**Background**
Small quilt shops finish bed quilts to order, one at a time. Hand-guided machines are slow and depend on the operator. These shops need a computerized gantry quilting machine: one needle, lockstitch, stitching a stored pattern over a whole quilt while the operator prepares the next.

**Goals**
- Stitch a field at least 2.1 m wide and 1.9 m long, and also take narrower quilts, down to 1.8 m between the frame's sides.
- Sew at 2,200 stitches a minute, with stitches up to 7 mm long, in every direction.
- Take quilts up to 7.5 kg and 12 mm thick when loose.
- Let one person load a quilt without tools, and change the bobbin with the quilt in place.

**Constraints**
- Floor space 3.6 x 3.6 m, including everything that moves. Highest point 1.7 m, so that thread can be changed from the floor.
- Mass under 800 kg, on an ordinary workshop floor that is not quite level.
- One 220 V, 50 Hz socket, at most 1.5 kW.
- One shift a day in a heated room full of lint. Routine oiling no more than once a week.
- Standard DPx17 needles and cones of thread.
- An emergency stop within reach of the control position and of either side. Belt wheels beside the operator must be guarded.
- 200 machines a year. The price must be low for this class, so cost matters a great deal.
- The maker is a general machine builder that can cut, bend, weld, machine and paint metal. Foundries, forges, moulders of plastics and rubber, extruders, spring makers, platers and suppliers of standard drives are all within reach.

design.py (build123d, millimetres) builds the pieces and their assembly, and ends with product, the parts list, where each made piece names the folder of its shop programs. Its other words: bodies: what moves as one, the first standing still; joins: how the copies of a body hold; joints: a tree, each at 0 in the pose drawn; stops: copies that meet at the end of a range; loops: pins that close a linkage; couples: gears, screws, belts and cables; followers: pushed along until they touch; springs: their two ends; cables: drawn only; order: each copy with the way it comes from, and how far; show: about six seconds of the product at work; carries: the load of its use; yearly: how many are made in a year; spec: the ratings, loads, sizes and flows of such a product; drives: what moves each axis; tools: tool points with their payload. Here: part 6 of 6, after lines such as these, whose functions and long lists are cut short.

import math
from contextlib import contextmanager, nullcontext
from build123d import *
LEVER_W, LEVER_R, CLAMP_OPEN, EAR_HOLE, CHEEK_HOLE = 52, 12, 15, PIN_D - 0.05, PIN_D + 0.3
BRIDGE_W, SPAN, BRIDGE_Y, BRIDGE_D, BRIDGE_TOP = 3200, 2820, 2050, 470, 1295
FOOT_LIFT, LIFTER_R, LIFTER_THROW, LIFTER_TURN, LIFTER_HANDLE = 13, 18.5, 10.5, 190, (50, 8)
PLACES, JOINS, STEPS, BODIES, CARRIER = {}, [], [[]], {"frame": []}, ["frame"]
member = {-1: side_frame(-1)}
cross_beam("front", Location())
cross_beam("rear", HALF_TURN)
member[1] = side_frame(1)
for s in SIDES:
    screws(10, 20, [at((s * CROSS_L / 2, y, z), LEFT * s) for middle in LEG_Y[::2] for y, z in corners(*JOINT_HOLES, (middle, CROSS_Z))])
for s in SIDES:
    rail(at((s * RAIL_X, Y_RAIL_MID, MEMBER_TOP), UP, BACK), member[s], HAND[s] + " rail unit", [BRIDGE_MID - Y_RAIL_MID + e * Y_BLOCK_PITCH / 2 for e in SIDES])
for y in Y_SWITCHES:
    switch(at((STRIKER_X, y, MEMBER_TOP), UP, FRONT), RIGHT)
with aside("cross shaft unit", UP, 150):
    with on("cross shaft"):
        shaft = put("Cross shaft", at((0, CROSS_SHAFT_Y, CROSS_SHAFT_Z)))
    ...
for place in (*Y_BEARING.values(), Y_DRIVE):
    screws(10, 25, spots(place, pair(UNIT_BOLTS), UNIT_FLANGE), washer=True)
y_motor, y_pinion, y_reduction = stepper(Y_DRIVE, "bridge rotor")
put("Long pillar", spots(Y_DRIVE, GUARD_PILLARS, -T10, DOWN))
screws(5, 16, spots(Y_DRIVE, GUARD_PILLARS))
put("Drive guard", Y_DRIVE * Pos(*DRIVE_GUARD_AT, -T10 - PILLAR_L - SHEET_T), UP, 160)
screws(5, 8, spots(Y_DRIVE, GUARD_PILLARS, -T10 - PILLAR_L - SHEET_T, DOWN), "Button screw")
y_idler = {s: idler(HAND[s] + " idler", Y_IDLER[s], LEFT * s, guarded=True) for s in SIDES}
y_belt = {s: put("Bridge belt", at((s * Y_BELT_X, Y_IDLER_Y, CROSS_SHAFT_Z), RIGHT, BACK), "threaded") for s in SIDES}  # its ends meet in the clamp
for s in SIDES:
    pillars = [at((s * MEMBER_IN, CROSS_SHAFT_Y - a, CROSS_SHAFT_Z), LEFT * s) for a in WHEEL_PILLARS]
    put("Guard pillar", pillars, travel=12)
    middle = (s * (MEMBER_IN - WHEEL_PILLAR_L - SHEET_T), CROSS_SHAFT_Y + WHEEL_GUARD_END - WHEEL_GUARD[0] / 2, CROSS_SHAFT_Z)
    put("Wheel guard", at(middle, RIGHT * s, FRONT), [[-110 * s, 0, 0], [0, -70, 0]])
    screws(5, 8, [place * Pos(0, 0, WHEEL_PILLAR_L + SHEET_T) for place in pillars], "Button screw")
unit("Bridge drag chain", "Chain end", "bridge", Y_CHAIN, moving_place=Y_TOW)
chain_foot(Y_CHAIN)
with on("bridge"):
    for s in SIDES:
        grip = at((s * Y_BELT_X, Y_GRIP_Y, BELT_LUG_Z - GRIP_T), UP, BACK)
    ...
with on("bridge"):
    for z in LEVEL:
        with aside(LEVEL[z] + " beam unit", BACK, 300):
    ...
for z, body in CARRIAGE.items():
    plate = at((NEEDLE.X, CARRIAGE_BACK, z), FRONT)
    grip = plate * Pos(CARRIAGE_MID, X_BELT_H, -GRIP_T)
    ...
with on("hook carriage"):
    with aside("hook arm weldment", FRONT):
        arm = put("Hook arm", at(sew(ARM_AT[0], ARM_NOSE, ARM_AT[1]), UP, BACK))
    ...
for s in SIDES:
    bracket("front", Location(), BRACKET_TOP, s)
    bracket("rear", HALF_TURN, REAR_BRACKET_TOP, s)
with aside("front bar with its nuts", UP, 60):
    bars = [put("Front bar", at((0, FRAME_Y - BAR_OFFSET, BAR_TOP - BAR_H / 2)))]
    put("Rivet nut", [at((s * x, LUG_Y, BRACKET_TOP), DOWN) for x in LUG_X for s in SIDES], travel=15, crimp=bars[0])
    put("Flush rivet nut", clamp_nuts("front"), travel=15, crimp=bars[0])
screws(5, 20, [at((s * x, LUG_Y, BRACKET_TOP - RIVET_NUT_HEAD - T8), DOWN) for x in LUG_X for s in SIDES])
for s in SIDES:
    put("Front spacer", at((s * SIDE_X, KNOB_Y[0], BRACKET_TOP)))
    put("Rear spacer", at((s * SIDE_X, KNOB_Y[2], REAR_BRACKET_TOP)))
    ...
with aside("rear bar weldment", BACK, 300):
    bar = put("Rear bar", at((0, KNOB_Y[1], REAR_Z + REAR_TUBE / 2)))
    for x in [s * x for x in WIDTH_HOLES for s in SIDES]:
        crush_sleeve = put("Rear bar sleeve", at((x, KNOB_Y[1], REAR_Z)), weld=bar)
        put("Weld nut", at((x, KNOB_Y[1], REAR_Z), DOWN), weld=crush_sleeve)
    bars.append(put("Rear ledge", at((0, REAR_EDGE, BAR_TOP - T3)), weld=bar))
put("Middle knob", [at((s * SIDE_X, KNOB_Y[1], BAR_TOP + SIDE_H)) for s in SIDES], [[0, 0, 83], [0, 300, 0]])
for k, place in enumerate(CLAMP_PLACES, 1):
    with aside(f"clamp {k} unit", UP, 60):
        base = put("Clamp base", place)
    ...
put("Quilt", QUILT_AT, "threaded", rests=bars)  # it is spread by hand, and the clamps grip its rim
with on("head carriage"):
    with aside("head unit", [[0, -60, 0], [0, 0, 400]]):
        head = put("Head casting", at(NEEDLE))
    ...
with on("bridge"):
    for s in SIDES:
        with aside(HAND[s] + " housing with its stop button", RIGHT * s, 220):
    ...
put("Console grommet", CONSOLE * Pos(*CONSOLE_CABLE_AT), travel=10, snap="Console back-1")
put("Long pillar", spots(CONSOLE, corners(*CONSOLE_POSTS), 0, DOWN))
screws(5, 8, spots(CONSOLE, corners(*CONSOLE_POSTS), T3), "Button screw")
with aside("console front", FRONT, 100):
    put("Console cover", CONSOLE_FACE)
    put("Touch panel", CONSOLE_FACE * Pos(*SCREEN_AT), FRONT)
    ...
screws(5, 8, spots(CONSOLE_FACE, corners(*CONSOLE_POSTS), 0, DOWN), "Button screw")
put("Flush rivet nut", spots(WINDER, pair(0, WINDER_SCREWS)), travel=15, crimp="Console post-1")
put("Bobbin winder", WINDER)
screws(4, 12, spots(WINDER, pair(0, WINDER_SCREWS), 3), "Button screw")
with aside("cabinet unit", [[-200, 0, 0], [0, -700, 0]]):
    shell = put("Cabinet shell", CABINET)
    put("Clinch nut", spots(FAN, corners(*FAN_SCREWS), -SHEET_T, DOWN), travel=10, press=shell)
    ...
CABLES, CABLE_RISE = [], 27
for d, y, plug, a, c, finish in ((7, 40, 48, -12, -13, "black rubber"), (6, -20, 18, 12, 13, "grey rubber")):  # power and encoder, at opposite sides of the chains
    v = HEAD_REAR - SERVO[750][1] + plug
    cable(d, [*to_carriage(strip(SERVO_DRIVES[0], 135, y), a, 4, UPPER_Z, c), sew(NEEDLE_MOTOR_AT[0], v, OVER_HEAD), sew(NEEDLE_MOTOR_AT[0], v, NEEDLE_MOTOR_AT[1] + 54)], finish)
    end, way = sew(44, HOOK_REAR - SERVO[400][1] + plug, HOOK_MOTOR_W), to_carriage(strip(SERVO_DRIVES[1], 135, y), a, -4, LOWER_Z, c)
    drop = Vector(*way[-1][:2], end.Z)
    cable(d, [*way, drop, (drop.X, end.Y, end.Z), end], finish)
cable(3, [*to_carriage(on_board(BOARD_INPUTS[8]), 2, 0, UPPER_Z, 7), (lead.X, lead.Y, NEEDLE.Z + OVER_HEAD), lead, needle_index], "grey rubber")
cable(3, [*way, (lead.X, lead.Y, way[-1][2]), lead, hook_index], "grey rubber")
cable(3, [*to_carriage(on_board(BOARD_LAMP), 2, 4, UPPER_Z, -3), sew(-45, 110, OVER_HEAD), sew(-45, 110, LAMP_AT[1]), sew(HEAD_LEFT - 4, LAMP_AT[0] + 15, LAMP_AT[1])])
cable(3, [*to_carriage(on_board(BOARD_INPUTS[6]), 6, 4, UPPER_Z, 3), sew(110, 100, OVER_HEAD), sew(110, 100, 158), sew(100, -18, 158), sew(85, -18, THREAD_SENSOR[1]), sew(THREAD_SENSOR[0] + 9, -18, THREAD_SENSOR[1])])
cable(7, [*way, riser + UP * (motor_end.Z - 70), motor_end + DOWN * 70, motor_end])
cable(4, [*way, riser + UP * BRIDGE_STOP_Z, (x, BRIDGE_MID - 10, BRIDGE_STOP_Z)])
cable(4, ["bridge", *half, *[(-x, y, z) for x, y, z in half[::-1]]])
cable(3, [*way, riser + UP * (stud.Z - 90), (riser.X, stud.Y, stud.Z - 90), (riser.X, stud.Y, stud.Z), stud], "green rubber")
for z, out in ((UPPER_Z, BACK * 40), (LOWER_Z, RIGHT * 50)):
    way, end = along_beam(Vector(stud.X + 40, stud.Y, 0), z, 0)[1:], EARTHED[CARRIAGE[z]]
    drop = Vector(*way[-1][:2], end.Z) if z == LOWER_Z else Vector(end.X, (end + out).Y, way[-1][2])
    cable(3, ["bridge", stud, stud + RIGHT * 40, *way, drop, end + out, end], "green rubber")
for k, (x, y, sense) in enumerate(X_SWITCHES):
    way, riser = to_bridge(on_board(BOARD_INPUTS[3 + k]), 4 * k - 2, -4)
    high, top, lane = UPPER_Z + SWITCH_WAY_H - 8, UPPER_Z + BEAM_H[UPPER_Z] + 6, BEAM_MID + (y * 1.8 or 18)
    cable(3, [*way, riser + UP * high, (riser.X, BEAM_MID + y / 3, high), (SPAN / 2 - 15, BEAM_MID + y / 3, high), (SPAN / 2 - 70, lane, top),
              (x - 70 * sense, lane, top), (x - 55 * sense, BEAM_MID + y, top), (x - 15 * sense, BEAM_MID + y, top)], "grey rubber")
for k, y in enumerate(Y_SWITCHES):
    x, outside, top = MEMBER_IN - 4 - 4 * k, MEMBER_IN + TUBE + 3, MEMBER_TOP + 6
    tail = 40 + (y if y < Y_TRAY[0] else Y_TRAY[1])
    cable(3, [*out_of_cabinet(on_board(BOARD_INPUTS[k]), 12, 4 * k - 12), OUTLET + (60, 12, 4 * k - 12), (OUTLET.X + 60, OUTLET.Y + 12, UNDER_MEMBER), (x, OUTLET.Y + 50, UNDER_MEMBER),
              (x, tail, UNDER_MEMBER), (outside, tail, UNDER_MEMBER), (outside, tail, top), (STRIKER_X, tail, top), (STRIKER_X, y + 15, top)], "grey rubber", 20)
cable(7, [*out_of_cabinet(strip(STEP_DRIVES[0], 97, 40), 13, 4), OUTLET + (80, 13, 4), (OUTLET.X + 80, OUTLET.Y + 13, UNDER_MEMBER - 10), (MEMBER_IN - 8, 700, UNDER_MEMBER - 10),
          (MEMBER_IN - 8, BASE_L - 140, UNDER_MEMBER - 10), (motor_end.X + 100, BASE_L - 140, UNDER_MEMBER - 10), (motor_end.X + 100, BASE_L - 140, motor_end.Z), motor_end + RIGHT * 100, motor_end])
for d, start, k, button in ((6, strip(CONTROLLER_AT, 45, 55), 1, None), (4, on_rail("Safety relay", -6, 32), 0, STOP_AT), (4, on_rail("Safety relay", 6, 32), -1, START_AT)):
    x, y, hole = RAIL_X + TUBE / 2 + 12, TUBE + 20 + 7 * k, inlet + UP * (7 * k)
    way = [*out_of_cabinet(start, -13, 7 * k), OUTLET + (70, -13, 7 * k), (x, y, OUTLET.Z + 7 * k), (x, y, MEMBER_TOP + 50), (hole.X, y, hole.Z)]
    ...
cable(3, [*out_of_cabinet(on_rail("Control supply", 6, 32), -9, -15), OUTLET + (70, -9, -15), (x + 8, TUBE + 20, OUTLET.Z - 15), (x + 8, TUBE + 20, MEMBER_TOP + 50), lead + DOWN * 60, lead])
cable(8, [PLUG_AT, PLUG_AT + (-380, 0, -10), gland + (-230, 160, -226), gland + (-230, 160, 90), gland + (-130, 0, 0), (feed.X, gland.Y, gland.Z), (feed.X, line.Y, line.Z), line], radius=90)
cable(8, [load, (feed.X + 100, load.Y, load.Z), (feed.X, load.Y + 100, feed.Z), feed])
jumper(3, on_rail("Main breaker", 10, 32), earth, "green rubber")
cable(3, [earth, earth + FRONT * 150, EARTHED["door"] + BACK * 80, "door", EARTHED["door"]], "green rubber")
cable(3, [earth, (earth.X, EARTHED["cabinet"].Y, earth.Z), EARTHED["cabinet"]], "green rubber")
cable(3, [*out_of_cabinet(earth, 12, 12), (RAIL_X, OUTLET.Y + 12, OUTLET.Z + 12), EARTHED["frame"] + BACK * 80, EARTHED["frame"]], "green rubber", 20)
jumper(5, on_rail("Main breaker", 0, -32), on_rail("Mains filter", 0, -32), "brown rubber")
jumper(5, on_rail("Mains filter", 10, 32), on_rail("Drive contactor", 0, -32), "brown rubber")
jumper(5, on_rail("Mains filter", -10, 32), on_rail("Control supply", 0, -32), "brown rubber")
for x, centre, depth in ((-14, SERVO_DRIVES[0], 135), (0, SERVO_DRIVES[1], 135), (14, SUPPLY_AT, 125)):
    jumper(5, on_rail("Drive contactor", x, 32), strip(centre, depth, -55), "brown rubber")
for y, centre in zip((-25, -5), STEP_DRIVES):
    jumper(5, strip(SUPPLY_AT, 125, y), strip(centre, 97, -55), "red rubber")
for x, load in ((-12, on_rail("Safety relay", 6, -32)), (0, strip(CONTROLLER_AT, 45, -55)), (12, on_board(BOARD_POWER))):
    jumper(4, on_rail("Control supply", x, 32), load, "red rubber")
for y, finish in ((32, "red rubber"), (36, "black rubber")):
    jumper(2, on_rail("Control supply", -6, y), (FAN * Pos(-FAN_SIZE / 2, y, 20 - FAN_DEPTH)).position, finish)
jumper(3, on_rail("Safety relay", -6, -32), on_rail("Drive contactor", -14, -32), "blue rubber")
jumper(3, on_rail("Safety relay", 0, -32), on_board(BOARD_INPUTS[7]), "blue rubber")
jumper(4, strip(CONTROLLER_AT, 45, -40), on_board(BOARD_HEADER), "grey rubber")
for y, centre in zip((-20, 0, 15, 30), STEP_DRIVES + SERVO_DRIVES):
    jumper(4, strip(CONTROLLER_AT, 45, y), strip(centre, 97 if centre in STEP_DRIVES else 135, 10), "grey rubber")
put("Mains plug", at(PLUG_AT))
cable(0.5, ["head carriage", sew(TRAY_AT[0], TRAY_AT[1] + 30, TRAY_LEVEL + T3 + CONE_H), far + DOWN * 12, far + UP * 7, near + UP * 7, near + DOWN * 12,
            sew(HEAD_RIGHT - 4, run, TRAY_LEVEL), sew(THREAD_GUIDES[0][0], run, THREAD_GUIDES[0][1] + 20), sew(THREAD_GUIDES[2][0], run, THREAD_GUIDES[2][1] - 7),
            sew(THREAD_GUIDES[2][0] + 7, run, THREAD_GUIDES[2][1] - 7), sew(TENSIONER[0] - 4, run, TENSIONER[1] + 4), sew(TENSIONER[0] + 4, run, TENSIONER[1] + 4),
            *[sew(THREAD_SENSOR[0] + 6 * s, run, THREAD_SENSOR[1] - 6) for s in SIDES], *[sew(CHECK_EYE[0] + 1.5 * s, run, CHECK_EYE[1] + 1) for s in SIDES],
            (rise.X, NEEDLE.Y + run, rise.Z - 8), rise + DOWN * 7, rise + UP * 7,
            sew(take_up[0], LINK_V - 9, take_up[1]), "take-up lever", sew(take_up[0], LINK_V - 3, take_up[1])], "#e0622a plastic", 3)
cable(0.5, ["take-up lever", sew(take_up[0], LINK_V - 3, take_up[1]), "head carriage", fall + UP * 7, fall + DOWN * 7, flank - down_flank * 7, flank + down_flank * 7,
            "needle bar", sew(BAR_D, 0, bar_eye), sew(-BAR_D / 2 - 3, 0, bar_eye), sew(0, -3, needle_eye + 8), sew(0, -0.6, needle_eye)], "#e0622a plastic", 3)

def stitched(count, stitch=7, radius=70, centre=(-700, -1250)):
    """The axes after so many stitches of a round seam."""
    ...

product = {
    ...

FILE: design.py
    # 220 V, 7 A: plug, gland, main switch, residual-current breaker, filter; from there to the control supply, and through the contactor to both servo drives and the stepper supply.
    # 70 V, 7 A: stepper supply to the two stepper drives (6 A a phase, 4 x 1.5 mm2): the first feeds the bridge's motor along the right side member,
    #   the second the carriages' motor through the side chain.
    # Servo drives (13 A peak, 4 x 0.75 mm2, shielded encoder cable): the first feeds the needle motor through the side and upper chains,
    #   the second the hook motor through the side and lower chains. No axis has a brake.
    # 24 V, 2.5 A: control supply to motion controller, touch panel, safety relay, bobbin winder, filter fan (0.17 A) and interface board. The board feeds six proximity switches and the
    #   thread sensor (inputs 1 to 7), reads the safety relay (input 8) and the index sensors of main shaft and hook (9 and 10, through the chains), and switches the lamp (0.13 A).
    # Three stop buttons in series (console, both ends of the bridge) open both channels of the safety relay. Its instant contact has the controller brake all axes
    #   (the bridge within 45 mm), and its delayed one drops the contactor 0.5 s later; the start button resets it.
    # Cabinet, door, frame, bridge and both carriages have an earth stud and wire each.
    "cables": CABLES,
    "order": STEPS[0],
    "show": [
        {"move": {"clamp lever 3": CLAMP_OPEN, "foot lifter": LIFTER_TURN}, "seconds": 0.4},
        {"move": {"clamp lever 3": 0, "foot lifter": 0}, "seconds": 0.3},
        {"light": True, "seconds": 0.2},
        {"move": stitched(0), "seconds": 1.5},
        *[{"move": stitched(count), "seconds": 0.8, "steady": True} for count in (2, 7, 14, 21)],
        {"move": {"bridge": -600, "head carriage": 1000}, "seconds": 1.5},
        {"move": {"bridge": 0, "head carriage": 0}, "seconds": 1},
    ],
    "spec": {"grams": 600000, "volts": 220, "watts": 1500, "size": [BRIDGE_W, None, 1520], "rpm": 2200},
}
